We make washing equipment for solar farms and sell it through dealers. Their customers want one person to wash panel rows without walking on them, so we need a radio-controlled, battery-driven tracked robot that brushes and rinses panels.

1. Volume is 200 a year. We are a small metalworking shop with no budget for moulds, dies or patterns, and two fitters assemble everything with hand tools.
2. Works cost should stay near 4,500 euros.
3. It cleans a strip at least 1400 mm wide in one pass, and drives at up to 35 m/min.
4. It is at most 2000 mm wide and 1000 mm long, not counting whatever supports the hose. Two people lift it on to the array, so aim for 40 kg.
5. It drives on wet glass sloping 15 degrees, and holds there with the power off. It crosses 20 mm gaps between panels, and 4 mm steps.
6. Water comes at up to 10 bar through the customer's hose, 8 mm inside and 13 mm outside, with a G1/4 union. The hose may pull with 50 N in any direction, and must stay out of the tracks and the brush.
7. It runs 3 hours on the lithium pack our dealers stock: eight cells, 33.6 V full, 20 Ah, 140 x 230 x 80 mm, 4 kg. The pack is charged in place.
8. The electrics are protected to IP65.
9. Radio range is 100 m. The robot stops by itself at the edge of the array, and a switch on it cuts all drives.
10. Brush height can be set by hand at least 12 mm up and 12 mm down, to follow wear.
11. Dealers change tracks, drive belts and brush with hand tools.

# The design

**What the slope and the hose ask for**

The mass aim is 40 kg, but I size the drives for 45 kg. On 15° that pulls back with 45 x 9.81 x sin 15° = 114 N. The hose adds 50 N. The bristles sweep forward on the glass, so they push back too, by up to 32 N (2.1 N m at a 65 mm radius). The tracks must therefore give 196 N together.

The hose load matters more for balance than for traction. A wide brush ahead of short tracks puts weight on the nose, and a pull at the end of a long arm adds to it.

**One brush, carried ahead**

A brush at each end would scrub twice in a pass. The second head and brush would add about 11 kg, over a quarter of the mass aim. One brush ahead also keeps the tracks on washed glass. I make the bristles 1620 mm long and 130 mm in diameter.

The brush turns on a 50 x 2 mm aluminium tube. At 4.3 kg over 1.7 m it sags about 0.45 mm, which puts its first bending frequency near 27 Hz. It turns at 8.3 Hz, so it stays clear of resonance.

The battery goes far back, 160 mm behind the tracks' middle. With the boom to the rear, the centre of mass still lies about 111 mm ahead of the middle; the front wheels stand at 194 mm.

**Tracks from a stock belt**

A cleated HTD 8M belt, 1000 mm long and 60 mm wide, needs no mould of ours. On 28-tooth wheels it puts the axles (125 - 28) x 8 / 2 = 388 mm apart. Between them, road wheels sit in pairs on rocking bogies. At 5° of swing, wheels 58 mm apart differ by 5 mm in height, which covers the 4 mm step.

Each rear wheel moves 224 mm of belt per turn, so its pitch radius is 35.7 mm. 196 N over two wheels needs 3.5 N m each. A 120 W gearmotor with an 18:1 reducer gives 5.7 N m and 178 rpm, or 40 m/min. Its spring brake closes when power goes.

The gearbox's shaft is only 22 mm long, and the belt's middle runs 64 mm outside the wall. A separate 17 mm stainless shaft carries the wheel on a 6804 and a 6003, about 40 mm apart. Belt tension is 400 N and peak drive pull 337 N. With the wheel 49 mm beyond the outer bearing, that bearing sees 737 x 89.5 / 40.5 = 1.6 kN, about half its static rating.

**Keeping the brush motor dry**

A motor on the brush head would save a belt, but would need a sealed housing of its own and a cable across a moving joint. I put it under the raised front of the lid. Its shaft leaves just above the left wall, through a sealed notch in the lid's side, and a belt runs to a long shaft on the head's pivot axis. A second belt drives the brush. Because the middle shaft lies on the pivot, neither belt changes length when the head tilts.

A 6:1 gearmotor of the same 60 mm family gives 500 rpm and 2.1 N m, 4.2 at peak. On 20-tooth pulleys (15.9 mm pitch radius) the peak makes a difference of 264 N between the belt's runs. With the slack run's pull I take 400 N on each shaft.

**Setting the brush height**

Head and brush weigh 10.8 kg, and turn about 10 N m round the pivot. They rest on one M6 screw, 62 mm from the pivot, so it carries about 160 N. A lock nut keeps the setting. The swing is 6° up and 7° down between stops. Within that, the screw's travel moves the brush, 150 mm from the pivot, 14 mm up and 16 mm down.

**Carrying the hose over everything**

A fixed arm to the rear would wind the hose round the robot at each turn. I use a boom that turns freely on a water swivel on the front deck. The head's far corner lies about 925 mm from the swivel, so a 1135 mm boom drops the hose outside the head in every direction.

A 50 N pull straight down at the tip makes 57 N m at the swivel. In the 35 x 2.5 mm tube that is about 34 MPa at the root, where a drain hole weakens it, and about 35 MPa at the slot where the hose enters. Beside its weld 6061 yields at about 105 MPa; fatigue there is still to be worked out. The boom turns on two 6004 bearings. A plunger locks it rearward for transport and before the lid is opened.

**A dry tub without tooling**

The tub is 2 mm 5052 sheet between 6 mm side walls, welded and painted. The walls are thick enough to take threads for the rails, the brush motor and brackets. The lid squeezes a 6 mm sponge strip to 4 mm. Two gas springs hold the lid open.

For the rails and the head's beam, welded frames would need jigs and straightening. Stock slot profile is sawn and drilled, and dowels place the lugs, so the fitters need not measure for them. At 200 a year I cut and bend sheet, and turn or mill the bearing seats. Hubs, plugs and axles are plain turned shapes.

**What we buy**

Motors, drivers, belts, pulleys, bearings, seals, gas springs, latches, nozzles and fittings are catalogue items. One motor family, one pulley size and stock belts serve the cost aim, as do profile and sheet in place of tooled parts.

**Cables and water**

No cable crosses to the head. Outside cables enter the tub through glands, and two looms pass the battery in clips on the walls. The aerial stands on the deck, since the aluminium tub would screen it.

Water passes the swivel, then an 8 mm tube to six nozzles. That tube is cut 320 mm long and bows upward, which is its slack for the head's swing.

**Building and servicing**

Tub, lid, hood and boom are welded first. Track drives go in from inside, before the board tray and battery. The head is built complete on the bench, then pinned to its lugs; the lid and boom come last.

To change a track, the idler runs back 16 mm. Each drive belt has one pulley without flanges, so it slides off sideways. The brush comes out after the belt cover, belt, pulley and right end plate.

**Check against the brief**

- Volume and tooling: met; no part that we make needs a mould, die or pattern. Assembly with hand tools isn't shown: hubs are pressed into drums with up to 0.08 mm of interference, and whether a hand-lever press manages that must be worked out.
- Cost: not costed. Stock profile, stock belts and one motor family serve it. Parts and hours must be priced against 4,500 euros before release.
- Strip and speed: met, 1620 mm and 40 m/min.
- Size: met, 1763 mm wide over the screw heads and about 880 mm long.
- Mass: missed. Tub 9.2, lid 3.7, tracks 7.7, gearmotors 5.1, battery 4, electrics 2, head and brush 10.8 and boom 1.4 make 43.9 kg. Lock nuts on the battery strap would need a spanner on the array. Knurled nuts come off by hand, so the pack goes up separately and two people lift 43.9 - 4 = 39.9 kg, plus what the longer belts, the larger side walls and the hose guards add. That passes 40 kg, so the mass stays open: walls and plates must get lighter, and the dealers must be asked whether the pack may go up separately.
- Slope: drive torque met, 3.5 of 5.7 N m. Grip on wet glass and brake hold are to be tested.
- Gaps and steps: met. The smallest wheel with its belt, 68.5 mm across, dips 1.5 mm into a 20 mm gap; the belly clears the glass by 13 mm. That the edge sensors don't take such a gap for an edge is to be tested.
- Water at 10 bar: to be tested. The hose's union fits the swivel's G1/4 nipple, but its nut, 17 mm across flats, doesn't pass the boom's 13 mm guide. For hoses whose tail can't be taken off, the guide must open, and its M20 hole in the boom's plug must get wider, since the nut is 19.6 mm across corners.
- Hose pull: missed with the boom straight ahead. The tail then lightens from about 20 N, and the brush props the robot. The hose should trail behind or beside. The side walls must reach further down in front, and the four edge sensors in front make room short of the head, so that the front wheels can move forward on a longer belt; how far is to be worked out for 50 N on the slope, and it adds some mass.
- Hose clear of tracks and brush: missed in reverse, otherwise to be tested. Past the tip it lies on the glass, and reversing can still run over it. Rubber guards across the rear, from track to track, and behind the brush on either side must push the hose along, yet bend over a 4 mm step; their length and stiffness are to be found by test. With the head raised, the boom can also brush against the feed tube, so the tube's bow must come lower or the boom higher.
- Three hours: to be tested. The pack's 592 Wh allow 197 W on average; I estimate 190 W.
- Charging in place: met, through a capped socket in the left wall.
- IP65 and radio range: to be tested.
- Edge stop: to be tested. Close to the walls, 228 mm from the middle, the corner sensors would see a side edge only after a belt, which reaches 294 mm, had passed it. So they stand at 324 mm, 30 mm past the belts and 79 mm past the axles. Driving forward on a slant, the worst angle is 38°: a sensor then meets the edge 79 + 30 / tan 38° = 117 mm of travel before the belt does. From 40 m/min that asks for braking at 0.667² / (2 x 0.117) = 1.9 m/s² or more. Down the slope the tracks must grip for another 9.81 x sin 15° = 2.5 m/s², and what the robot rolls before the brakes bite comes off the 117 mm. Stopping tests on wet glass must show whether the brackets have to be longer. The rear sensors look only 79 mm past the rear axles, so the processor must limit reversing to 10 m/min, from which the sum gives 0.18 m/s², again without slope and delay. That limit isn't in the model yet.
- Off switch: met; it drops the contactor and closes the brakes.
- Brush height: met, 14 mm up and 16 mm down.
- Service with hand tools: met.

**Open points**

The model that follows doesn't have the changes to the hose pull and the hose's path yet.

- Release waits for both, for the mass and the cost, and for the stopping tests at the edges.
- Those tests come after the front wheels have moved. Each millimetre that the wheels gain on the sensors shortens the way left for braking, so that sum must be done again first.

design.py (build123d, millimetres) builds the pieces and their assembly, and ends with product, the parts list, where each made piece names the folder of its shop programs. Its other words: bodies: what moves as one, the first standing still; joins: how the copies of a body hold; joints: a tree, each at 0 in the pose drawn; stops: copies that meet at the end of a range; loops: pins that close a linkage; couples: gears, screws, belts and cables; followers: pushed along until they touch; rolls: how it runs on the floor; cables: drawn only; order: each copy with the way it comes from, and how far; show: about six seconds of the product at work; along: threaded on before the wire is fixed; digs: goes into the ground; yearly: how many are made in a year; spec: the ratings, loads, sizes and flows of such a product; drives: what moves each axis; tools: tool points with their payload. Part 1 of 5:

FILE: design.py
"""Tracked solar panel cleaning robot with the long brush head. X forward, Y to the left, Z up from the glass."""

import math

from build123d import *


RIGHT, LEFT = SIDES = (-1, 1)
X, Y, Z = Vector(1, 0, 0), Vector(0, 1, 0), Vector(0, 0, 1)
ABOVE, BELOW = (Align.CENTER, Align.CENTER, Align.MIN), (Align.CENTER, Align.CENTER, Align.MAX)
sin, cos, tan = (lambda a: math.sin(math.radians(a))), (lambda a: math.cos(math.radians(a))), (lambda a: math.tan(math.radians(a)))

# Threads, fits and standard parts
PITCH = {3: 0.5, 4: 0.7, 5: 0.8, 6: 1, 10: 1.5}  # ISO metric coarse
CLEAR = {3: 3.4, 4: 4.5, 5: 5.5, 6: 6.6}  # clearance holes
G18, G18_PITCH, G18_CORE, G18_DEPTH = 9.73, 0.907, 8.8, 8  # ISO 228 pipe thread G1/8
G14, G14_PITCH, G14_CORE, G14_DEPTH = 13.157, 1.337, 11.8, 13  # ISO 228 pipe thread G1/4
LEAD = 0.5  # lead-in chamfer
PRESS, AXLE_PRESS, DRUM_PRESS, SLIP = 0.04, 0.03, 0.08, 0.02  # interference: in general, of the axles, in the large drums; play of a sliding fit
SEAT, RING_FIT = 0.01, 0.01  # interference of a bearing's inner ring (m5) and outer ring (M7)
COUNTERBORE, HEAD_SINK = 9.5, 5.5  # for an ISO 4762 M5 head
B608, B6002, B6003, B6004, B6201, B6804 = (8, 22, 7), (15, 32, 9), (17, 35, 10), (20, 42, 12), (12, 32, 10), (20, 32, 7)  # ball bearings: bore, outside, width
KEY_W, KEY_L, KEY_SEAT, KEY_TOP = 4, 16, 2.5, 7.8  # DIN 6885 key for a 12 shaft; its hub keyway from the axis
SHAFT_D, SHAFT_END = 15, 12
HOUSING_SEAT, HUB_SEAT = B6002[1] - RING_FIT, B6004[1] - RING_FIT
PLATE_SEAT = B6201[1] + RING_FIT  # H7: the head's bearings are pressed on their shafts, and slide into their plates
DOWEL, DOWEL_OUT, DOWEL_HOLE = (4, 10), 4, 4.1  # ISO 2338: it places a lug or bracket along its profile
END_THREAD = 14  # M5 in a shaft's end
BUSH_D, BUSH_SEAT, BUSH_FLANGE = 12, 14, 1  # flanged plastic bush 12 x 14 x 9
RIVET_HOLE = 3.3
M5_WASHER, M6_WASHER, M6_WIDE = (5.3, 10, 1), (6.4, 12, 1.6), (6.4, 18, 1.6)  # ISO 7089 and 7093: bore, outside, thickness

# Tub
TUB_X, TUB_Y, TUB_TOP, TUB_KNEE = 295, 200, 165, 66
TUB_FLOOR, TUB_RAKE = 13, 30  # the underside
SHEET, WALL, TUB_FLANGE = 2, 6, 16
FLOOR_X = TUB_X - (TUB_KNEE - TUB_FLOOR) / tan(TUB_RAKE)
FLOOR_TOP, WALL_IN = TUB_FLOOR + SHEET, TUB_Y - WALL
TUB_LINE = [(TUB_FLANGE - TUB_X, TUB_TOP), (-TUB_X, TUB_TOP), (-TUB_X, TUB_KNEE), (-FLOOR_X, TUB_FLOOR), (FLOOR_X, TUB_FLOOR), (TUB_X, TUB_KNEE), (TUB_X, TUB_TOP), (TUB_X - TUB_FLANGE, TUB_TOP)]
BUTTON_Z, BUTTON_HOLE = 136, 22.2
GLAND_D, GLAND_HOLE, GLAND_L = 12, 12.2, 22  # M12 x 1.5
SIDE_GLAND, FRONT_GLAND = (243, 90), (165, 86)  # x, z in the side walls; y, z in the front wall
CHARGE_AT, CHARGE_D, CHARGE_THREAD = (-258, 136), 16, 9  # x, z of the charging socket in the left wall; M16 x 1 at both ends
CLIP_RIVET = (-223, 109)  # x, z in both side walls
VENT_ANGLE, TUB_VENT_L, TUB_VENT_Z, LID_VENT_L, LID_VENT_Z = 12, 256, 103, 300, 224  # rain hoods
VENT_SLOT, VENT_PITCH, VENT_DROP = (45, 4), 58, 7  # breathing slots under them

# Lid
LID_Y, LID_RIM, LID_TOP, DECK_X, DECK_TOP = 197, 169, 196, 142, 233
LID_FLANGE = 12  # bears on the seal at front and rear
LID_LINE = [(TUB_X - LID_FLANGE, LID_RIM), (TUB_X, LID_RIM), (TUB_X, DECK_TOP), (DECK_X, DECK_TOP), (DECK_X, LID_TOP), (-TUB_X, LID_TOP), (-TUB_X, LID_RIM), (LID_FLANGE - TUB_X, LID_RIM)]
SEAL_T, SEAL_X = 6, 290  # square sponge strip, squeezed by a third; its outer edge lies on the flat of both flanges
NOTCH_R, NOTCH_FLARE = 24, 8  # round the brush drive's nose
RIM_W, RIM_H, RIM_T = 10, 15, 3  # an angle under each lid side: its flat covers the whole seal, and its lip centres the lid 1 inside the wall
RIM_X = TUB_X - TUB_FLANGE - 1
COLLAR_R, COLLAR_T, COLLAR_Y = 26, 10, 189
DOUBLER, DOUBLER_X = (142, 200, 6), (TUB_X + DECK_X) / 2  # spans the deck under the swivel
HINGE_Y, HINGE_Z, HINGE_KNUCKLE, HINGE_LEAF, HINGE_PIN, LID_OPENS = 105, 167, 8, 2, 4, 90
HINGE_HOLES = (13, (-22, 0, 22))  # from the pin; along it
STRUT_FOOT, STRUT_HEAD = (-100, 145), (152, 157)  # x, z of the two gas springs' pins, 252 apart when shut and 424 when open; shut, their line passes 3 under the hinge and holds the lid down
STRUT_BLOCK, STRUT_LUG_R, STRUT_THREAD, STRUT_PIN = (20, 15, 18), 10, 11, (6, 10, 9.5)  # the pin's shoulder, its length and its thread's
STRUT_LUG_REACH = (-28, 20)  # from the pin: back under the lid's top, forward under the deck
STRUT_Y = WALL_IN - STRUT_BLOCK[2]
LATCH_Y, LATCH_Z, LATCH_REACH, LATCH_HOLES = 143, 154, 19.5, (-10, -28)
LATCH_PIVOT, LATCH_BAIL, LATCH_OPENS = 7, (-6, 5), 130  # above the base's back; the bail's pivot
CATCH_AT = LATCH_REACH - 0.4  # the seal presses the catch against the bail, and gives by this gap as the lever passes its dead centre
CATCH_HOLES = (8, 11)  # behind the hook; apart
BEACON_X, BEACON_D, BEACON_H = -238, 68, 38
AERIAL_AT = (268, 140)  # on the deck, under the boom's sweep

# Tracks: HTD 8M belts, 1000 long
TRACK_PITCH, TRACK_TEETH, TRACK_W, TRACK_Y, TRACK_BACK = 8, 125, 60, 264, 6
CLEATS, CLEAT_H, CLEAT_FOOT, CLEAT_TIP, CLEAT_W = 42, 6, 13, 8, 28
GROOVE_R, TOOTH_R, GROOVE_IN = 2.8, 2.6, 0.8  # the round tooth's centre lies this far inside the pulley's rim
GROOVE_FLANK, GROOVE_TIP = 8, 0.9  # ISO 13050 H8M: the groove flares into round tips, which clear the 0.8 fillets at the roots of the belt's teeth
END_TEETH, END_D, END_BORE, END_FLANGE = 28, 70, 56, 77
ROAD_TEETH, ROAD_D, ROAD_BORE, ROAD_FLANGE = 18, 44.5, 30, 52
DRUM_L, FLANGE_T, FLANGE_RIM, FLANGE_STEP = 62, 3, 6, 0.6
DRIVE_HUB_D, DRIVE_HUB_L = 26, 20
HUB_NECK, HUB_LAND, LAND_WALL, NECK_PLAY = 8, 7, 3, 0.5  # a free wheel's hub grips its drum only by a knurled land, on a thin neck beyond the bearing, so that the press leaves the bearing its play
AXLE_X = (TRACK_TEETH - END_TEETH) * TRACK_PITCH / 4
AXLE_Z, ROAD_Z = CLEAT_H + TRACK_BACK + END_D / 2, CLEAT_H + TRACK_BACK + ROAD_D / 2
DRUM_IN, DRUM_OUT = TRACK_Y - DRUM_L / 2, TRACK_Y + DRUM_L / 2
WHEEL_IN, WHEEL_OUT = DRUM_IN - FLANGE_T, DRUM_OUT + FLANGE_T
AXLE_SHORT = 0.3  # so that the end screw clamps what is on the axle
BOGIE_X, BOGIE_Z, BOGIE_ARM, BOGIE_T, BOGIE_SWING = 73, 58, 29, 20, 5
BOGIE_BOSS, BOGIE_EYE, BOGIE_COLLAR, BOGIE_TAIL = 13, 11, (24, 4), 21  # the pin's collar is a hexagon
BOGIE_IN = TUB_Y + BOGIE_COLLAR[1] + BUSH_FLANGE
STOP_R, STOP_PIN, STOP_HOLE = 20, 6, 9.5
PIN_BORE, PIN_PLAY, PIN_ORING, PIN_GROOVE = 14, 0.05, (11, 1.5), (11.6, -4.2, -2.2)  # the bogie pin's hole in the wall; its O-ring and groove: diameter, from, to
ROAD_SPIGOT, ROAD_COLLAR, IDLER_COLLAR = 10, 12, 20
SPACER_DISC, SPACER_GAP, SPACER_PLAY = 4, 0.4, 0.2  # a disc holds each bearing spacer within 0.4 of the drum's axis; the axle then lifts it clear, to within 0.1
SLIDE_X, SLIDE_H, SLIDE_SLOT, SLIDE_SPACER = (-40, 34), 60, 21, (6.2, 10, 20)  # the idler's slide and the spacers that guide it
SLIDE_T, SLIDE_SLOT_W = SLIDE_SPACER[2] - 0.1, SLIDE_SPACER[1] + 0.2  # its screws clamp the spacers, once and before the wheel is on; the slide stays free under their washers
SLIDE_TRAVEL = (4, 16)  # forward to tension the track, back to lift it over the flanges
TENSION_X, TENSION_LUG, TENSION_THREAD = 238, (10, 20, 16), 20  # the screw is set to 400 N (20 N press the upper run down by 10), and locked by its nut

# Gearmotors and their bearing housings, measured from the gearbox's face
MOTOR_D, MOTOR_PILOT, MOTOR_PCD, MOTOR_SHAFT = 60, (36, 3), 50, 22
GEARBOX_L, MOTOR_L, BRAKE_L, MOTOR_CAN = 48, 74, 28, 57
HOUSING_BODY, HOUSING_L, NOSE_D, NOSE_FIT = 30, 64, 40, 0.1  # a track drive's housing bears on the wall, and its nose pilots in it
DRIVE_BEARINGS, DRIVE_WEB, SLEEVE_D = (7, 46), 29, 22  # a 6804 round the socket and a 6003 beside the wheel; the seal runs on a sleeve
NOSE_ORING, NOSE_GROOVE, NOSE_LEAD = (36, 2), (36.9, 2.6), 0.7  # groove: diameter, width; the wall's lead-in
SOCKET_D, SOCKET_FROM, SOCKET_TO, SOCKET_DRILL, SOCKET_BORE = 23, 4, 26, 11.5, SHAFT_END + 0.03  # closed all round; F7, so that the gearbox's shaft slips in
SOCKET_KEYWAY, SOCKET_GROOVE, SOCKET_RELIEF, MOTOR_KEY = 21, 24, 16.2, (13, 14)  # the inside keyway runs out into a groove; the middle and length of the gearbox's key
BRUSH_BODY, BRUSH_HOUSING_L, BRUSH_BEARING = 50, 84, 64  # the brush drive's housing holds a jaw coupling and one 6002
COUPLING_D, COUPLING_L, COUPLING_HUB, COUPLING_AT, COUPLING_KEY, SPIDER_W, JAW_R = 30, 35, 11, 10, 10, 10, 7
SHAFT_COLLAR, SEAL_LAND, MOTOR_FLOAT = 19, 0.1, 1  # the motor shaft's seal runs on a smaller diameter than its bearing; its 6201 floats in the belt plate
SEAL_W, CLIP15, CLIP20, CLIP32 = 7, (14.3, 1.1), (19, 1.3), (33.7, 1.3)  # DIN 471 and 472 grooves: diameter, width
NOSE_HOLE, SEAL_WASHER = NOSE_D + 0.3, (5.7, 9, 1)  # bonded seals lie under the heads of the screws that pass the skin
DRIVE_Y = WALL_IN - HOUSING_BODY
MOTOR_HOLES = [(MOTOR_PCD / 2 * cos(a), MOTOR_PCD / 2 * sin(a)) for a in (45, 135, 225, 315)]

# Slot profiles, series 20, slot 6
CELL, SLOT_W, SLOT_LIP, SLOT_ROOM, SLOT_DEEP, PROFILE_CORE, PROFILE_WEB, PROFILE_R = 20, 6.2, 1.6, 11, 6.1, 4.2, 1.8, 1.5
PROFILE_THREAD, PROFILE_SINK = 18, 7
RAIL_Z, RAIL_L, RAIL_SCREWS, CROSS_Y = 124, 500, (-128, 46, 263), 290
RAIL_Y, CROSS_X, CROSS_FRONT = TUB_Y + CELL / 2, TUB_X + CELL / 2, TUB_X + CELL
RAIL_SLOTS, BEAM_SLOTS = (-CELL / 2, CELL / 2), (-CELL, 0, CELL)
CORNER_L, CORNER_T, CORNER_HOLE = 38, 3, 20

# Edge sensors, M18 x 1
SENSOR_D, SENSOR_HOLE, SENSOR_HEAD, BRACKET_T, BRACKET_BEND = 18, 18.2, (26, 12), 3, 4
SIDE_SENSOR_X, SIDE_SENSOR_OUT, SIDE_BRACKET_W, SIDE_BRACKET_SCREWS = 273, 124, 38, (10, 88)  # the corner sensors stand 30 outside the belts
SIDE_BRACKET_LINE = [(0, 97), (0, 58), (142, 58)]  # out from the wall, height
FRONT_SENSOR_Y, FRONT_SENSOR_OUT, FRONT_BRACKET_W, FRONT_BRACKET_SCREWS = 267, 41, 46, 12
FRONT_BRACKET_LINE = [(-9, -BRACKET_T), (13, -BRACKET_T), (13, -38), (59, -38)]  # from the middle of the cross rail's underside

# Head: u runs forward and down from the pivot through the brush, w stands square to it
PIVOT_X, HEAD_TILT, HEAD_SWING = 358, 23, [-6, 7]
BRUSH_U, MOTOR_U, BEAM_U, BEAM_L = 150, -165, 47, 1700
BEAM_Y = -12  # beam and belt case together are centred on the robot
BEAM_RIGHT, BEAM_LEFT, BEAM_H = BEAM_Y - BEAM_L / 2, BEAM_Y + BEAM_L / 2, 3 * CELL
LUG_T, FRAME_LUG_Y, FRAME_LUG_W, HEAD_LUG_W, HEAD_LUG_R, LUG_EDGE, LUG_PLAY = 8, 268, 40, 50, 22, 7, 0.5
HEAD_STOP_U, HEAD_STOP_HOLE, HEAD_STOP_LOBE = 26.5, 16, 12  # the head of an M6 screw in each head lug runs in a hole of the frame lug, and ends the swing both ways
HEAD_LUG_Y, FOOT_T = FRAME_LUG_Y + LUG_T + BUSH_FLANGE + LUG_PLAY, 7
PLATE_T, LIP_HOLE = 12, 27  # bearing plates; the lip touches the outer ring only
RETAINER_U, RETAINER_T, RETAINER_EDGE, RETAINER_HOLE = 105, 6, 8, 22
CARRIER_SCREWS, CARRIER_TRAVEL, CARRIER_HOLE = [(110, s * 21) for s in SIDES], 2, 25  # the left brush bearing slides each way on the end plate to set the brush belt
COVER_H, COVER_WALL, COVER_BOSS, COVER_SINK, COVER_SCREWS = 33, 3, 14, 10, (51, 99)
BRACKET_Y, BRACKET_L, BRACKET_R, BRACKET_SCREWS = 353, 50, 24, (24, 41)  # the long shaft's inner bearing
BELT_PLATE_R, BELT_PLATE_LOBE = 28, 10
BELT_PLATE_HOLE = (6.6, 12, 6.5)  # hole, counterbore and its depth: play to set the belt
GUARD_T, GUARD_GAP, GUARD_R, GUARD_FRONT, GUARD_FLAT = 1.5, 55, 28.5, -28, 3
GUARD_LEG, GUARD_PLAY, GUARD_TAB, GUARD_NOTCH = 20, 0.5, 7, 7  # the band reaches past the front pulley, and a tab rests on the plate's edge
GUARD_SCREWS = [(MOTOR_U + 23 * cos(a), 23 * sin(a)) for a in (75, 175)]
GUARD_LINE = [(GUARD_LEG, -GUARD_R), (MOTOR_U - GUARD_R, -GUARD_R), (MOTOR_U - GUARD_R, GUARD_R), (GUARD_LEG, GUARD_R)]
GUARD_RADII = [GUARD_R - GUARD_FLAT / 2] * 2
PULLEY_TEETH, PULLEY_D, PULLEY_FLANGE, PULLEY_L, PULLEY_FACE, PULLEY_RIM, PULLEY_GAP = 20, 30.7, 36, 28, 17, 1.5, 1  # HTD 5M
BELT_PITCH, BELT_W, BELT_WAY = 5, 15, 5  # the motor belt is changed through a gap beside its pulleys
INNER_PULLEY_Y, OUTER_PULLEY_Y = CROSS_Y + PLATE_T + BELT_WAY, BEAM_LEFT + PLATE_T + PULLEY_GAP
MOTOR_X, MOTOR_Z, MOTOR_Y = PIVOT_X + MOTOR_U * cos(HEAD_TILT), RAIL_Z - MOTOR_U * sin(HEAD_TILT), LID_Y - BRUSH_HOUSING_L
MOUNT_R, MOUNT_EYE, MOUNT_HOLE = 34, 11, 7.6  # the brush motor's plate; it follows the belt plate in its wide holes
MOUNT_SCREWS = [(176, RAIL_Z + CELL / 2), (236, RAIL_Z + CELL / 2), (206, RAIL_Z - CELL / 2)]
MOUNT_GAP = WALL_IN - (MOTOR_Y + BRUSH_BODY + WALL)

# Depth adjuster
DEPTH_T, DEPTH_W, DEPTH_SCREWS, GUSSET_Y = 5, 150, 66, 52
GUSSET_WINDOW = [(329, 72, 3), (341, 72, 3), (329, 102, 3)]  # x, z and radius of its corners
DEPTH_SHELF, DEPTH_U, DEPTH_AXIS, DEPTH_LIP, CLINCH6 = 38, 22, -62, -50, 8.75  # the underside, the lip's face, the screw's w, the lip's top; hole for a clinch nut
DEPTH_TRAVEL, LOCK_TRAVEL = [-7.8, 6], 7
HEEL_T, HEEL_Z = 8, 74  # a bar beside the tub's knee takes the screw's thrust
STRIKER, STRIKER_SCREWS = (120, 60, 3), 45
STRIKER_TAIL = (12, 64, 10)  # y, depth and radius of its corners under the beam

# Brush
BRUSH_D, BRUSH_L, SLEEVE_L, BRUSH_ROWS = 130, 1660, 1620, 24
CORE_D = 64  # the sleeve's plastic core stands lower than the end plates
TUBE_D, TUBE_WALL, PLUG_D, PLUG_T, PLUG_L, PLUG_PLAY, PIN_D, PIN_L, PIN_IN = 50, 2, 50, 5, 45, 0.3, 5, 60, 36
STUB_OUT, STUB_COLLAR, STUB_SEAT = (BEAM_L - BRUSH_L) / 2 - PLUG_T, 18, 30  # each stub is knurled, and pressed into its plug up to a collar: tube and stubs are one shaft on two bearings
STUB_FLOAT = 1  # the right bearing locates the brush; the left one floats each way in its carrier
SLEEVE_SLOT = (5.2, 12)  # the right pin fixes the sleeve; the left one drives it in an open slot that reaches 12 past the pin, so the core grows and shrinks freely

# Hood and spray line
HOOD_T, HOOD_L, HOOD_LEG_L, HOOD_R, HOOD_SWEEP, HOOD_RISE = 1.2, 1660, 1570, 75, 95, 34
HOOD_FLAT, HOOD_LIP, HOOD_LIP_ANGLE, SKIRT, SKIRT_ANGLE, RIB_DEPTH, RIB_ANGLES, RIB_IN = 20, 12, 20, 36, 45, 12, (88, 172), 5
HOOD_SCREWS = [(y, CELL * (-1) ** k) for k, y in enumerate(range(-750, 751, 300))]
NOZZLE_Y, NOZZLE_AT, NOZZLE_HOLE = [280 * (k - 2.5) for k in range(6)], 9, 10
HOOD_EYE, HOOD_EYE_IN = 4, 15  # the hood hangs by these holes to be coated
SPRAY_D, SPRAY_BORE, SPRAY_H, FITTING_D, FITTING_REACH, FITTING_STOP, FEED_LEAN = 8, 5, 20, 15, 22, 6, 42
FEED_BOW = {"lid": [(325, 254), (370, 266), (415, 271)], "head": [(460, 263), (500, 238)]}  # x, z of the feed tube, cut 320 long; its raised bow is the slack for the head's whole swing

# Swivel and boom; heights from the deck
SWIVEL_X, BLOCK, BLOCK_FOOT, BLOCK_RECESS, BLOCK_SCREWS = 250, (60, 60, 37), (92, 5), (44, 28), (22, 38)
BLOCK_CORE, BLOCK_CORNER, BLOCK_WINDOW = 40, 6, 23  # a window in each recess bares the spindle; a 14 socket passes the front one to the feed fitting
BLOCK_ORING, BLOCK_ORING_SEAT = (7, 1.5), (10, 1.15)  # under the foot, round each screw
SPINDLE_FLANGE, SPINDLE_SEAT, SPINDLE_SHOULDER, SPINDLE_WAY, SPINDLE_PORT, SPINDLE_SPOT = (34, 3), 30, 26, 9, 16, (BLOCK_WINDOW, 12)  # the port's spot face: diameter, from the axis
SWIVEL_BEARINGS, SPINDLE_NOSE, SPINDLE_TOP, NOSE_BORE, NOSE_PLAY = (39, 72), 87, 110, 16, 0.1
ORING, ORING_GROOVE, ORING_AT, WEEP = (12, 2.5), 3.3, (96, 106), (2, 101.5)  # what passes the upper ring leaves by a weep hole, and the lower ring keeps it from the bearings
HUB_D, HUB_FROM, HUB_TO, HUB_WEB, HUB_SCREW = 50, 39, 100, 37, 94
CAP_D, CAP_FROM, CAP_TOP, CAP_PORT, CAP_BORE_TO, CAP_GROOVE = 36, 88, 129, 117, 124, (38, 5)
PARK_ANGLE, PARK_R, PARK_LUG, PARK_RIB, PARK_SLOT = 180, 40, (24, 12), 18, (6.2, 7)  # an index plunger on the hub drops into the block's left rib when the boom points rearward
PLUNGER_D, PLUNGER_PIN, PLUNGER_TRAVEL, PLUNGER_THREAD, PLUNGER_HEX, PLUNGER_KNOB = 12, 6, 6, 20, (14, 7), (25, 24)  # M12 x 1.5
PARK_Z = BLOCK[2] + 1 + PLUNGER_THREAD
PORT_FLAT = 2.5  # depth of the flat under the hose's nipple
NIPPLE_L, UNION_NUT, BARB, HOSE_CLIP = 14, (7, 19), (9, 22), 9  # from that flat; the barb's diameter and length; the clip's band
BOOM_D, BOOM_WALL, BOOM_L, BOOM_Z, BOOM_ANGLE, BOOM_SLOT = 35, 2.5, 1135, 69, 196, (400, 75, 18)
BOOM_DRAIN, BOOM_DRAINS = 6, (36, BOOM_L - 18)  # in the tube's underside at both ends
BOOM_PLUG, GUIDE_THREAD, GUIDE_L, HOSE_D = (4, 10), 20, 15, 13  # flange, spigot; M20 x 1.5, long thread

# Battery and electrics, far back against the weight of the head
BATTERY, BATTERY_X, SHELF_Z, TRAY_LIP, STRAP_W, STRAP_FOOT, STRAP_STUD = (140, 230, 80), -160, 80, 24, 40, 26, 16  # its tray spans the tub over the track motors
PAD, PAD_T, PAD_Y = (140, 20, 6), 4, 80  # the strap squeezes the pads by a third
SHELF_TOP = SHELF_Z + SHEET
BATTERY_Z = SHELF_TOP + PAD_T
TRAY_X, TRAY, TRAY_POSTS, TRAY_POST_H, POST5, POST3 = 10, (160, 348, 4), (38, 165), 18, 7.1, 4.2
TRAY_Z = TUB_FLOOR + TRAY_POST_H
TRAY_TOP = TRAY_Z + TRAY[2]
DRIVER, DRIVER_AT, EAR_T, EAR_IN = (96, 61, 28), [(TRAY_X - 12, y) for y in (-125, 125, 55)], 3, 5  # right track, left track, brush
GEAR_X = TRAY_X + 60
LOOM_X, LOOM_RISE, LOOM_D, CLIP_T = -106, 13, 10, 2  # two looms pass the battery in clips on the walls
LOOM_Z = CLIP_RIVET[1] + LOOM_RISE
LID_CLIPS, BEACON_LEAD = [(100, -40), (-150, -10)], 4
FUSE, BRANCH, CONTACTOR, BUS, RECEIVER = (84, 24, 22), (52, 24, 22), (64, 36, 42), (76, 30, 28), (60, 30, 15)
GEAR_Y = {FUSE: -130, BRANCH: -60, CONTACTOR: 0, BUS: 72, RECEIVER: 142}
BOARD, BOARD_AT, BOARD_HOLES, BOARD_POST_H = (110, 90, 2), (TRAY_X - 20, -35), (50, 40), 11
BOARD_Z, SOCKET_H = TRAY_Z + BOARD_POST_H, 7
SOCKETS = {  # JST XH sockets on the board; the 5 V receiver has a JST PH, which mates with no other
    **{f"sensor {k + 1}": (-37.5 + 15 * k, 38) for k in range(6)},
    **{f"driver {k + 1}": (-35 + 19 * k, -38) for k in range(3)},
    "receiver": (22, -38), "supply": (48, -24), "button": (48, -10), "coil": (48, 22), "beacon": (-48, 20), "brake 1": (-48, -20), "brake 2": (-48, 0),
}


def at(x, y, z, up=Z, along=None):
    """A place whose z points along up."""
    return Plane((x, y, z), x_dir=along or (Y if abs(up.X) > 0.9 else X), z_dir=up).location


def out(side, x, y, z, turn=0):
    """A place on one side of the robot that faces outward, turned in the side view."""
    return at(x, side * y, z, Y * side, Vector(cos(turn), 0, sin(turn)))


def upright(x, y, z):
    """A place for a plate that is drawn as seen from the right."""
    return at(x, y, z, -Y)


def corners(a, b):
    return [(i * a, j * b) for i in SIDES for j in SIDES]


def head_point(u, w):
    """x and z of a point of the head."""
    return PIVOT_X + u * cos(HEAD_TILT) + w * sin(HEAD_TILT), RAIL_Z - u * sin(HEAD_TILT) + w * cos(HEAD_TILT)


def step(point, length, angle):
    return point[0] + length * cos(angle), point[1] + length * sin(angle)


HEAD = Pos(PIVOT_X, 0, RAIL_Z) * Rot(0, HEAD_TILT, 0)
U, W = Vector(cos(HEAD_TILT), 0, -sin(HEAD_TILT)), Vector(sin(HEAD_TILT), 0, cos(HEAD_TILT))
SWIVEL = Pos(SWIVEL_X, 0, DECK_TOP)
BOOM = SWIVEL * Rot(0, 0, BOOM_ANGLE)
AERIAL = Pos(*AERIAL_AT, DECK_TOP)
BELT_PLATE_SCREWS = [((CROSS_X - PIVOT_X) * cos(HEAD_TILT) - z * sin(HEAD_TILT), (CROSS_X - PIVOT_X) * sin(HEAD_TILT) + z * cos(HEAD_TILT)) for z in RAIL_SLOTS]
LIP_TOP = head_point(DEPTH_U, DEPTH_LIP)
DEPTH_LINE = [(CROSS_FRONT, RAIL_Z + CELL), (CROSS_FRONT, DEPTH_SHELF), (LIP_TOP[0] - (LIP_TOP[1] - DEPTH_SHELF) * tan(HEAD_TILT), DEPTH_SHELF), LIP_TOP]
DEPTH_RADII = [1.5 * DEPTH_T] * 2
HOOD_U, HOOD_TANGENT = BEAM_U + CELL, HOOD_R * tan(HOOD_SWEEP / 2)
HOOD_CREST = (HOOD_U, HOOD_RISE + HOOD_TANGENT)
HOOD_NOSE = step(HOOD_CREST, HOOD_TANGENT + HOOD_FLAT, 90 - HOOD_SWEEP)
HOOD_LINE = [step(HOOD_NOSE, HOOD_LIP, 90 - HOOD_SWEEP + HOOD_LIP_ANGLE), HOOD_NOSE, HOOD_CREST, (HOOD_U, -HOOD_RISE), step((HOOD_U, -HOOD_RISE), SKIRT, SKIRT_ANGLE - 90)]
HOOD_RADII = [HOOD_T, HOOD_R - HOOD_T, HOOD_T]
NOZZLE_U, NOZZLE_W = step(HOOD_CREST, HOOD_TANGENT + NOZZLE_AT, 90 - HOOD_SWEEP)
NOZZLE_UP = Vector(-cos(HOOD_SWEEP), 0, sin(HOOD_SWEEP))
TRAY_LINE = [(-BATTERY[0] / 2 - 2 * SHEET, TRAY_LIP), (-BATTERY[0] / 2 - 2 * SHEET, 0), (BATTERY[0] / 2 + 2 * SHEET, 0), (BATTERY[0] / 2 + 2 * SHEET, TRAY_LIP)]
STRAP_X, STRAP_H = BATTERY[1] / 2 + 1, PAD_T + BATTERY[2]
STRAP_LINE = [(-STRAP_X - STRAP_FOOT, 0), (-STRAP_X, 0), (-STRAP_X, STRAP_H), (STRAP_X, STRAP_H), (STRAP_X, 0), (STRAP_X + STRAP_FOOT, 0)]
STUD_Y = [s * (STRAP_X + STRAP_STUD) for s in SIDES]
TRAY_SCREWS = [(x + s * (DRIVER[0] / 2 - EAR_IN), y) for x, y in DRIVER_AT for s in SIDES] + [(GEAR_X, y + s * (size[0] / 2 - EAR_IN)) for size, y in GEAR_Y.items() for s in SIDES]
FLOOR_HOLES = [(TRAY_X + x, y, POST5) for x, y in corners(*TRAY_POSTS)]
BOARD_POSTS = [(BOARD_AT[0] + x, BOARD_AT[1] + y) for x, y in corners(*BOARD_HOLES)]


# Sketches and cutters that many pieces share


def half_section(points):
    """The half section of a turned piece, from (radius, z) points; a third number chamfers that corner."""
    with BuildSketch(Plane.XZ) as section:
        Polygon(*chamfered(points), align=None)
    return section.sketch


def groove(outside, bottom, start, end):
    """The points of a square groove in a half section."""
    return [(outside / 2, start), (bottom / 2, start), (bottom / 2, end), (outside / 2, end)]


def journal(bore, start, end, beyond):
    """The points of a bearing's journal in a half section; past its end the shaft is smaller, so that the ring is pressed over its own width only."""
    return [((bore + SEAT) / 2, start), ((bore + SEAT) / 2, end), (beyond / 2, end + math.copysign(LEAD, end - start))]


def chamfered(points):
    result = []
    for before, (r, z, *size), after in zip(points[-1:] + points[:-1], points, points[1:] + points[:1]):
        for other in (before, after) if size else ():
            length = math.dist((r, z), other[:2])
            result.append((r + (other[0] - r) * size[0] / length, z + (other[1] - z) * size[0] / length))
        result += [] if size else [(r, z)]
    return result


def bent_section(line, thickness, radii=None):
    """The section of bent sheet in XZ: one face follows the line, and the metal lies to its left."""
    points = [Vector(p) for p in line]
    ways = [(b - a).normalized() for a, b in zip(points, points[1:])]
    normals = [Vector(-way.Y, way.X) for way in ways]
    far = [p + (a + b) * (thickness / (1 + a.dot(b))) for p, a, b in zip(points, normals[:1] + normals, normals + normals[-1:])]
    with BuildSketch(Plane.XZ) as section:
        Polygon(*points, *far[::-1], align=None)
        for k, radius in enumerate(radii or [thickness] * (len(line) - 2), 1):
            inner, outer = (far[k], points[k]) if ways[k - 1].cross(ways[k]).Z > 0 else (points[k], far[k])
            fillet(section.vertices().sort_by_distance(inner)[0], radius)
            fillet(section.vertices().sort_by_distance(outer)[0], radius + thickness)
    return section.sketch


def round_outline(circles):
    """The outline that wraps circles (x, y, radius), given anticlockwise; a radius of 0 is a corner."""
    touch = []
    for (x0, y0, r0), (x1, y1, r1) in zip(circles, circles[1:] + circles[:1]):
        angle = math.degrees(math.atan2(y1 - y0, x1 - x0) - math.acos((r0 - r1) / math.hypot(x1 - x0, y1 - y0)))
        touch.append((angle, step((x0, y0), r0, angle), step((x1, y1), r1, angle)))
    with BuildSketch() as outline:
        with BuildLine():
            for (x, y, radius), before, after in zip(circles, touch[-1:] + touch[:-1], touch):
                if radius:
                    CenterArc((x, y), radius, before[0], (after[0] - before[0]) % 360)
                Line(after[1], after[2])
        make_face()
    return outline.sketch


def drill_depth(d, depth, pitch=None):
    """How deep the core hole under a blind thread goes."""
    return depth + math.ceil(3 * (pitch or PITCH[d]))


def tapped_hole(d, depth):
    """A blind tapped hole down from z = 0, with its core hole and the drill's point."""
    core, bottom = (d - PITCH[d]) / 2, drill_depth(d, depth)
    with BuildPart() as hole:
        revolve(half_section([(0, 0), (d / 2, 0), (d / 2, -depth), (core, -depth), (core, -bottom), (0, -bottom - core / tan(59))]), Axis.Z)
    return hole.part


def keyseat(length=KEY_L):
    """The seat of a key in a 12 shaft, about z = 0 and open toward +x."""
    with BuildPart() as seat:
        with BuildSketch(Plane.YZ.offset(SHAFT_END / 2 - KEY_SEAT)):
            SlotOverall(length, KEY_W, rotation=90)
        extrude(amount=KEY_W)
    return seat.part


def slot_profile(cells):
    """The section of a slot profile that is one cell wide in x and several high in y."""
    middles = [CELL * (k - (cells - 1) / 2) for k in range(cells)]
    floor, flank = CELL / 2 - SLOT_DEEP, PROFILE_WEB / math.sqrt(2)
    half = [(CELL / 2, SLOT_W / 2), (CELL / 2 - SLOT_LIP, SLOT_W / 2), (CELL / 2 - SLOT_LIP, SLOT_ROOM / 2), (SLOT_ROOM / 2 + flank, SLOT_ROOM / 2), (floor, floor - flank)]
    room = [(floor - flank, CELL / 2 - floor), (SLOT_ROOM / 2 + SLOT_LIP - flank, CELL / 2 - SLOT_ROOM / 2 - SLOT_LIP), (CELL / 2 - SLOT_LIP, CELL / 2 - SLOT_ROOM / 2 - SLOT_LIP)]
    room += [(x, -y) for x, y in room[::-1]]
    with BuildSketch() as section:
        RectangleRounded(CELL, cells * CELL, PROFILE_R)
        with Locations(*[Location((0, y), turn) for y in middles for turn in (0, 180)], Location((0, middles[0]), -90), Location((0, middles[-1]), 90)):
            Polygon(*half, *[(x, -y) for x, y in half[::-1]], align=None, mode=Mode.SUBTRACT)
        with Locations(*[(0, y + CELL / 2) for y in middles[:-1]]):
            Polygon(*[(-x, y) for x, y in room], *room[::-1], align=None, mode=Mode.SUBTRACT)
        with Locations(*[(0, y) for y in middles]):
            Circle(PROFILE_CORE / 2, mode=Mode.SUBTRACT)
    return section.sketch


def toothed_rim(diameter, teeth, groove=GROOVE_R, inside=GROOVE_IN, tip=GROOVE_TIP):
    gap = round_outline([(0, 0, groove), (2 * groove, 0, groove * (1 + 2 * sin(GROOVE_FLANK)))])
    with BuildSketch() as rim:
        Circle(diameter / 2)
        with PolarLocations(diameter / 2 - inside, teeth):
            add(gap, mode=Mode.SUBTRACT)
        fillet([corner for corner in rim.vertices() if math.hypot(corner.X, corner.Y) > diameter / 2 - 0.01], tip)
    return rim.sketch


def round_loop(share, span, radius, pitch_radius, inside=0):
    """The place at a share of the way round a belt, clockwise from the top of the wheel at x = -span / 2; its y points outward."""
    wrap = math.pi * pitch_radius
    lap, way = divmod(share % 1 * 2 * (span + wrap), span + wrap)
    return Rot(0, 0, 180 * lap) * Pos(min(way, span) - span / 2, 0) * Rot(0, 0, -180 * max(way - span, 0) / wrap) * Pos(0, radius - inside)


# Tub


def vent_slots():
    with BuildSketch() as slots:
        with GridLocations(VENT_PITCH, 0, 4, 1):
            SlotOverall(*VENT_SLOT)
    return slots.sketch


def make_tub_shell():
    with BuildPart() as shell:
        extrude(bent_section(TUB_LINE, SHEET), WALL_IN, both=True)
        holes = [(at(-TUB_X, 0, BUTTON_Z, -X), BUTTON_HOLE)]
        holes += [(at(-TUB_X, s * LATCH_Y, LATCH_Z + z, -X), RIVET_HOLE) for s in SIDES for z in LATCH_HOLES]
        holes += [(at(TUB_X, s * HINGE_Y + y, HINGE_Z - HINGE_HOLES[0], X), RIVET_HOLE) for s in SIDES for y in HINGE_HOLES[1]]
        holes += [(at(TUB_X, s * FRONT_GLAND[0], FRONT_GLAND[1], X), GLAND_HOLE) for s in SIDES]
        holes += [(at(x, y, FLOOR_TOP), d) for x, y, d in FLOOR_HOLES]
        for place, d in holes:
            with Locations(place):
                Cylinder(d / 2, SHEET, align=BELOW, mode=Mode.SUBTRACT)
        extrude(at(-TUB_X, 0, TUB_VENT_Z - VENT_DROP, X) * vent_slots(), SHEET, mode=Mode.SUBTRACT)
    return shell.part


def wall_holes(side):
    """Plain holes (x, z, diameter) and tapped holes (x, z, thread) of a side wall."""
    plain = [(-AXLE_X, AXLE_Z, NOSE_D), (*CLIP_RIVET, RIVET_HOLE)] + [(x - AXLE_X, AXLE_Z + z, CLEAR[5]) for x, z in MOTOR_HOLES]
    plain += [(s * BOGIE_X, BOGIE_Z, PIN_BORE) for s in SIDES] + [(s * BOGIE_X, BOGIE_Z - STOP_R, STOP_PIN) for s in SIDES]
    tapped = [(x, RAIL_Z + z, 5) for x in RAIL_SCREWS for z in RAIL_SLOTS] + [(AXLE_X, AXLE_Z + s * SLIDE_SLOT, 6) for s in SIDES]
    tapped += [(end + x, SIDE_BRACKET_SCREWS[1], 4) for end, x in corners(SIDE_SENSOR_X, SIDE_BRACKET_SCREWS[0])]
    tapped += [(s * SIDE_GLAND[0], SIDE_GLAND[1], GLAND_D) for s in SIDES] + ([(x, z, 6) for x, z in MOUNT_SCREWS] + [(*CHARGE_AT, CHARGE_D)]) * (side == LEFT)
    return plain, tapped


def side_wall(side):
    """It is drawn as seen from the right; the O-rings of the drive and of the bogie pins enter from opposite faces."""
    outer = WALL * (side == RIGHT)
    with BuildPart() as wall:
        with BuildSketch() as outline:
            Polygon(*TUB_LINE[1:-1], align=None)
            fillet(outline.vertices(), 2 * SHEET)
            for x, z, d in sum(wall_holes(side), []):
                with Locations((x, z)):
                    Circle(d / 2, mode=Mode.SUBTRACT)
        extrude(amount=WALL)
        for d, face in ((NOSE_D, WALL - outer), (PIN_BORE, outer)):
            chamfer([e for e in wall.edges().filter_by(GeomType.CIRCLE) if abs(e.radius - d / 2) < 0.01 and abs(e.arc_center.Z - face) < 0.01], NOSE_LEAD)
    return wall.part


def make_right_wall():
    return side_wall(RIGHT)


def make_left_wall():
    return side_wall(LEFT)


def make_tension_lug():
    thick, wide, high = TENSION_LUG
    with BuildPart() as lug:
        Box(wide, high, thick, align=ABOVE)
        Hole(CLEAR[6] / 2)
    return lug.part


def make_heel_bar():
    with BuildPart() as bar:
        Box(CELL, HEEL_T, DEPTH_W)
    return bar.part


def make_strut_block():
    with BuildPart() as block:
        Box(*STRUT_BLOCK, align=BELOW)
        add(tapped_hole(5, STRUT_THREAD), mode=Mode.SUBTRACT)
    return block.part


def vent_hood(length):
    with BuildPart() as hood:
        with BuildSketch():
            Rectangle(VENT_ANGLE, SHEET, align=Align.MIN)
            Rectangle(SHEET, VENT_ANGLE, align=Align.MIN)
        extrude(amount=length / 2, both=True)
    return hood.part


def make_tub_vent_hood():
    return vent_hood(TUB_VENT_L)


def make_lid_vent_hood():
    return vent_hood(LID_VENT_L)


# Lid


def make_lid_shell():
    with BuildPart() as shell:
        extrude(bent_section(LID_LINE, SHEET), LID_Y - SHEET, both=True)
        holes = [(at(BEACON_X, 0, LID_TOP), GLAND_HOLE), (AERIAL, GLAND_HOLE)] + [(at(SWIVEL_X + x, y, DECK_TOP), CLEAR[5]) for x, y in corners(*BLOCK_SCREWS)]
        holes += [(at(-TUB_X, y + dy, LATCH_Z + CATCH_AT + CATCH_HOLES[0], -X), RIVET_HOLE) for y, dy in corners(LATCH_Y, CATCH_HOLES[1] / 2)]
        holes += [(at(TUB_X, s * HINGE_Y + y, HINGE_Z + HINGE_HOLES[0], X), RIVET_HOLE) for s in SIDES for y in HINGE_HOLES[1]]
        for place, d in holes:
            with Locations(place):
                Cylinder(d / 2, SHEET, align=BELOW, mode=Mode.SUBTRACT)
        extrude(at(DECK_X, 0, LID_VENT_Z - VENT_DROP, X) * vent_slots(), SHEET, mode=Mode.SUBTRACT)
    return shell.part


def notch(radius, foot):
    """An arch over the brush drive's nose; its rear flank leans, so that the lid swings clear."""
    return round_outline([(MOTOR_X, MOTOR_Z, radius), (MOTOR_X - radius - NOTCH_FLARE, foot, 0), (MOTOR_X + radius, foot, 0)])


def lid_side(side):
    with BuildPart() as plate:
        with BuildSketch() as outline:
            Polygon(*LID_LINE[1:-1], align=None)
            for corner in LID_LINE[1:-1]:
                fillet(outline.vertices().sort_by_distance(corner)[0], SHEET if corner == (DECK_X, LID_TOP) else 2 * SHEET)
            with Locations((0, LID_RIM)):  # the rim is let in flush
                Rectangle(2 * RIM_X, 2 * RIM_T, mode=Mode.SUBTRACT)
            if side == LEFT:
                add(notch(NOTCH_R, LID_RIM - 1), mode=Mode.SUBTRACT)
        extrude(amount=SHEET)
    return plate.part


def make_right_lid_side():
    return lid_side(RIGHT)


def make_left_lid_side():
    return lid_side(LEFT)


RIGHT_RIM, LEFT_RIM, SHORT_RIM = (-RIM_X, RIM_X), (-RIM_X, MOTOR_X - NOTCH_R - NOTCH_FLARE), (MOTOR_X + NOTCH_R, RIM_X)  # from x to x; the left one parts at the notch


def lid_rim(start, end):
    with BuildPart() as rim:
        with BuildSketch():
            Rectangle(RIM_W, RIM_T, align=Align.MIN)
            Rectangle(RIM_T, RIM_H, align=Align.MIN)
        extrude(amount=end - start)
    return rim.part


def make_right_lid_rim():
    return lid_rim(*RIGHT_RIM)


def make_left_lid_rim():
    return lid_rim(*LEFT_RIM)


def make_short_lid_rim():
    return lid_rim(*SHORT_RIM)


DOUBLER_THREADS = [(SWIVEL_X - DOUBLER_X + x, y) for x, y in corners(*BLOCK_SCREWS)]


def make_deck_doubler():
    with BuildPart() as plate:
        with BuildSketch():
            RectangleRounded(*DOUBLER[:2], WALL)
            with Locations(*DOUBLER_THREADS):
                Circle(5 / 2, mode=Mode.SUBTRACT)
        extrude(amount=DOUBLER[2])
    return plate.part


def make_strut_lug():
    """A gusset that is welded to the lid's top, step and deck, drawn about the gas spring's pin."""
    (back, front), relief = STRUT_LUG_REACH, 2 * SHEET
    riser, under, top = DECK_X + SHEET - STRUT_HEAD[0], LID_TOP - SHEET - STRUT_HEAD[1], DECK_TOP - SHEET - STRUT_HEAD[1]
    with BuildPart() as lug:
        with BuildSketch():
            add(round_outline([(0, 0, STRUT_LUG_R), (front, top, 0), (riser + relief, top, 0), (riser, top - relief, 0), (back, under, 0), (back, under - WALL, 0)]))
            with Locations((riser, under)):
                Rectangle(-back, top, align=(Align.MAX, Align.MIN), mode=Mode.SUBTRACT)
        extrude(amount=WALL)
        Hole(5 / 2)
    return lug.part


def make_nose_collar():
    with BuildPart() as collar:
        with BuildSketch():
            add(notch(COLLAR_R, LID_RIM))
            with Locations((MOTOR_X, MOTOR_Z)):
                Circle(NOSE_HOLE / 2, mode=Mode.SUBTRACT)
        extrude(amount=COLLAR_T)
    return collar.part


# Wheels and bogies; a hub's face lies on z = 0, and its drum above


def drum(diameter, teeth, bore):
    with BuildPart() as wheel:
        extrude(toothed_rim(diameter, teeth), DRUM_L)
        Hole(bore / 2)
        chamfer([e for e in wheel.edges().filter_by(GeomType.CIRCLE) if abs(e.radius - bore / 2) < 0.01], LEAD)
    return wheel.part


def make_end_drum():
    return drum(END_D, END_TEETH, END_BORE)


def make_road_drum():
    return drum(ROAD_D, ROAD_TEETH, ROAD_BORE)


def hub_flange(flange):
    rim = flange / 2 - FLANGE_RIM
    return [(rim - FLANGE_STEP, 0), (rim, FLANGE_STEP), (flange / 2, FLANGE_STEP, LEAD), (flange / 2, FLANGE_T, LEAD)]


def hub_outside(flange, spigot, length):
    return hub_flange(flange) + [(spigot / 2, FLANGE_T), (spigot / 2, FLANGE_T + length, LEAD)]


def bearing_hub(flange, drum_bore, press, bearing, hole):
    seat, neck, land, inside = bearing[1] - RING_FIT, drum_bore - NECK_PLAY, drum_bore + press, drum_bore - 2 * LAND_WALL
    seat_end = FLANGE_T + bearing[2]
    start, end = seat_end + HUB_NECK, seat_end + HUB_NECK + HUB_LAND
    return hub_flange(flange) + [(neck / 2, FLANGE_T), (neck / 2, start), (land / 2, start), (land / 2, end, LEAD), (inside / 2, end, LEAD), (inside / 2, seat_end),
                                 (seat / 2, seat_end, LEAD), (seat / 2, FLANGE_T), (hole / 2, FLANGE_T), (hole / 2, 0)]


IDLER_HUB = bearing_hub(END_FLANGE, END_BORE, DRUM_PRESS, B6002, IDLER_COLLAR + 2)
ROAD_HUB = bearing_hub(ROAD_FLANGE, ROAD_BORE, PRESS, B608, ROAD_COLLAR + 2)
DRIVE_HUB, PLAIN_HUB = (hub_outside(END_FLANGE, END_BORE + DRUM_PRESS, B6002[2]) + [(DRIVE_HUB_D / 2, FLANGE_T + B6002[2]), (DRIVE_HUB_D / 2, DRIVE_HUB_L, LEAD), (bore / 2, DRIVE_HUB_L, LEAD), (bore / 2, 0, LEAD)]
                        for bore in (SHAFT_END, B6003[0]))  # only the outer hub has a key, so the two need no clocking


def make_idler_hub():
    with BuildPart() as hub:
        revolve(half_section(IDLER_HUB), Axis.Z)
    return hub.part


def make_road_hub():
    with BuildPart() as hub:
        revolve(half_section(ROAD_HUB), Axis.Z)
    return hub.part


def make_drive_hub():
    with BuildPart() as hub:
        revolve(half_section(DRIVE_HUB), Axis.Z)
        Box(KEY_TOP, KEY_W, DRIVE_HUB_L, align=(Align.MIN, Align.CENTER, Align.MIN), mode=Mode.SUBTRACT)
    return hub.part


def make_plain_hub():
    with BuildPart() as hub:
        revolve(half_section(PLAIN_HUB), Axis.Z)
    return hub.part


def spacer_section(bearing, outside, drum_bore):
    length, inside, disc = DRUM_L - 2 * bearing[2], bearing[0] + SPACER_PLAY, drum_bore / 2 - SPACER_GAP
    start, end = (length - SPACER_DISC) / 2, (length + SPACER_DISC) / 2
    return [(inside / 2, 0, LEAD), (outside / 2, 0, 0.3), (outside / 2, start), (disc, start, LEAD), (disc, end, LEAD), (outside / 2, end), (outside / 2, length, 0.3), (inside / 2, length, LEAD)]


ROAD_SPACER, IDLER_SPACER = spacer_section(B608, ROAD_COLLAR, ROAD_BORE), spacer_section(B6002, IDLER_COLLAR, END_BORE)

def make_road_spacer():
    with BuildPart() as spacer:
        revolve(half_section(ROAD_SPACER), Axis.Z)
    return spacer.part


def make_idler_spacer():
    with BuildPart() as spacer:
        revolve(half_section(IDLER_SPACER), Axis.Z)
    return spacer.part


def axle_section(spigot, seat, collar, face, journal):
    """A stub axle whose collar stands on z = 0, at the robot's y = face."""
    start, end = DRUM_IN - face, DRUM_OUT - AXLE_SHORT - face
    return [(0, LEAD - seat), ((spigot + AXLE_PRESS) / 2, LEAD - seat, LEAD), ((spigot + AXLE_PRESS) / 2, 0), (collar / 2, 0), (collar / 2, start), ((journal - SLIP) / 2, start), ((journal - SLIP) / 2, end, 0.3), (0, end)]


ROAD_AXLE = axle_section(ROAD_SPIGOT, BOGIE_T, ROAD_COLLAR, BOGIE_IN + BOGIE_T, B608[0])
IDLER_AXLE = axle_section(SHAFT_D, SLIDE_T, IDLER_COLLAR, TUB_Y + SLIDE_T, B6002[0])
PIN_END = BOGIE_COLLAR[1] + BOGIE_T + 2 * BUSH_FLANGE + 0.2
BOGIE_RELIEF = (7.8, -WALL - 2, AXLE_SHORT - WALL)  # the M10 thread's relief: diameter, from, to
PIN_SPIGOT, PIN_CORNER, PIN_COLLAR = PIN_BORE - PIN_PLAY, BOGIE_COLLAR[0] / 2 / cos(30), BOGIE_COLLAR[1] - 0.05
BOGIE_PIN = [(0, -BOGIE_TAIL), (5, -BOGIE_TAIL, 1), *groove(10, *BOGIE_RELIEF)[:3], (PIN_SPIGOT / 2, BOGIE_RELIEF[2], 0.3), *groove(PIN_SPIGOT, *PIN_GROOVE), (PIN_SPIGOT / 2, 0),
             (PIN_CORNER + 0.1, 0, 1), (PIN_CORNER + 0.1, PIN_COLLAR, 1), (BUSH_D / 2 - 0.02, PIN_COLLAR), (BUSH_D / 2 - 0.02, PIN_END, LEAD), (0, PIN_END)]


def stub_axle(section):
    with BuildPart() as axle:
        revolve(half_section(section), Axis.Z)
        with Locations((0, 0, section[-1][1])):
            add(tapped_hole(5, END_THREAD), mode=Mode.SUBTRACT)
    return axle.part


def make_road_axle():
    return stub_axle(ROAD_AXLE)


def make_idler_axle():
    return stub_axle(IDLER_AXLE)


def make_bogie_pin():
    with BuildPart() as pin:
        add(stub_axle(BOGIE_PIN))
        extrude(hexagon(BOGIE_COLLAR[0]), PIN_END, both=True, mode=Mode.INTERSECT)
    return pin.part


BOGIE_EYES = [(s * BOGIE_ARM, ROAD_Z - BOGIE_Z) for s in SIDES]
BOGIE_OUTLINE = [(0, 0, BOGIE_BOSS)] + [(x, y, BOGIE_EYE) for x, y in BOGIE_EYES]


def make_bogie():
    with BuildPart() as bogie:
        extrude(round_outline(BOGIE_OUTLINE), BOGIE_T)
        Hole(BUSH_SEAT / 2)
        with Locations(*BOGIE_EYES):
            Hole(ROAD_SPIGOT / 2)
        chamfer([e for e in bogie.edges().filter_by(GeomType.CIRCLE) if e.is_closed], LEAD)
        with Locations((0, -STOP_R)):
            Hole(STOP_HOLE / 2)
    return bogie.part


SLIDE_OUTLINE = [(x - 5 * sx, sy * (SLIDE_H / 2 - 5), 5) for x, sx, sy in ((SLIDE_X[1], 1, 1), (SLIDE_X[0], -1, 1), (SLIDE_X[0], -1, -1), (SLIDE_X[1], 1, -1))]
TENSION_OUT = TENSION_LUG[1] / 2
TENSION_HOLE = at(SLIDE_X[1], 0, TENSION_OUT, X)
SLIDE_SLOTS = [((SLIDE_TRAVEL[1] - SLIDE_TRAVEL[0]) / 2, s * SLIDE_SLOT) for s in SIDES]


def make_idler_slide():
    with BuildPart() as slide:
        extrude(round_outline(SLIDE_OUTLINE), SLIDE_T)
        Hole(SHAFT_D / 2)
        chamfer([e for e in slide.edges().filter_by(GeomType.CIRCLE) if e.is_closed], LEAD)
        with BuildSketch():
            with Locations(*SLIDE_SLOTS):
                SlotCenterToCenter(sum(SLIDE_TRAVEL), SLIDE_SLOT_W)
        extrude(amount=SLIDE_T, mode=Mode.SUBTRACT)
        with Locations(TENSION_HOLE):
            add(tapped_hole(6, TENSION_THREAD), mode=Mode.SUBTRACT)
    return slide.part


# Housings and shafts of the three drives; the gearbox's face lies on z = 0

INNER_SEAT, OUTER_SEAT, INNER_END, OUTER_END = B6804[1] - RING_FIT, B6003[1] - RING_FIT, DRIVE_BEARINGS[0] + B6804[2], DRIVE_BEARINGS[1] + B6003[2]
NOSE_SEAL = HOUSING_BODY + WALL / 2
NOSE_RING = (NOSE_GROOVE[0], NOSE_SEAL - NOSE_GROOVE[1] / 2, NOSE_SEAL + NOSE_GROOVE[1] / 2)
CLIP_AT, COUPLING_END = BRUSH_BEARING + B6002[2], COUPLING_AT + COUPLING_L


def housing_body(length):
    return [(MOTOR_PILOT[0] / 2, 0, LEAD), (MOTOR_D / 2, 0, LEAD), (MOTOR_D / 2, length, LEAD), ((NOSE_D - NOSE_FIT) / 2, length)]


HOUSING = [*housing_body(HOUSING_BODY), *groove(NOSE_D - NOSE_FIT, *NOSE_RING), ((NOSE_D - NOSE_FIT) / 2, HOUSING_L, 1), (OUTER_SEAT / 2, HOUSING_L, LEAD), (OUTER_SEAT / 2, DRIVE_BEARINGS[1]),
           (DRIVE_WEB / 2, DRIVE_BEARINGS[1]), (DRIVE_WEB / 2, INNER_END), (INNER_SEAT / 2, INNER_END), (INNER_SEAT / 2, DRIVE_BEARINGS[0] - 1, LEAD), (MOTOR_PILOT[0] / 2, DRIVE_BEARINGS[0] - 1)]
COUPLING_HOUSING = [*housing_body(BRUSH_BODY), ((NOSE_D - NOSE_FIT) / 2, BRUSH_HOUSING_L, 1), (HOUSING_SEAT / 2, BRUSH_HOUSING_L, LEAD), *groove(HOUSING_SEAT, CLIP32[0], CLIP_AT + CLIP32[1], CLIP_AT),
                    (HOUSING_SEAT / 2, BRUSH_BEARING), (LIP_HOLE / 2, BRUSH_BEARING), (LIP_HOLE / 2, COUPLING_END + 2), (MOTOR_PILOT[0] / 2, COUPLING_END + 2)]


def housing(section):
    with BuildPart() as body:
        revolve(half_section(section), Axis.Z)
        with Locations(*MOTOR_HOLES):
            Hole(CLEAR[5] / 2)
    return body.part


def make_bearing_housing():
    return housing(HOUSING)


def make_coupling_housing():
    return housing(COUPLING_HOUSING)


SLEEVE_END, SHAFT_STEP, DRIVE_END, DRIVE_KEY = (y - DRIVE_Y for y in (WHEEL_IN, WHEEL_OUT - DRIVE_HUB_L - 1, WHEEL_OUT - AXLE_SHORT, WHEEL_OUT - DRIVE_HUB_L / 2))
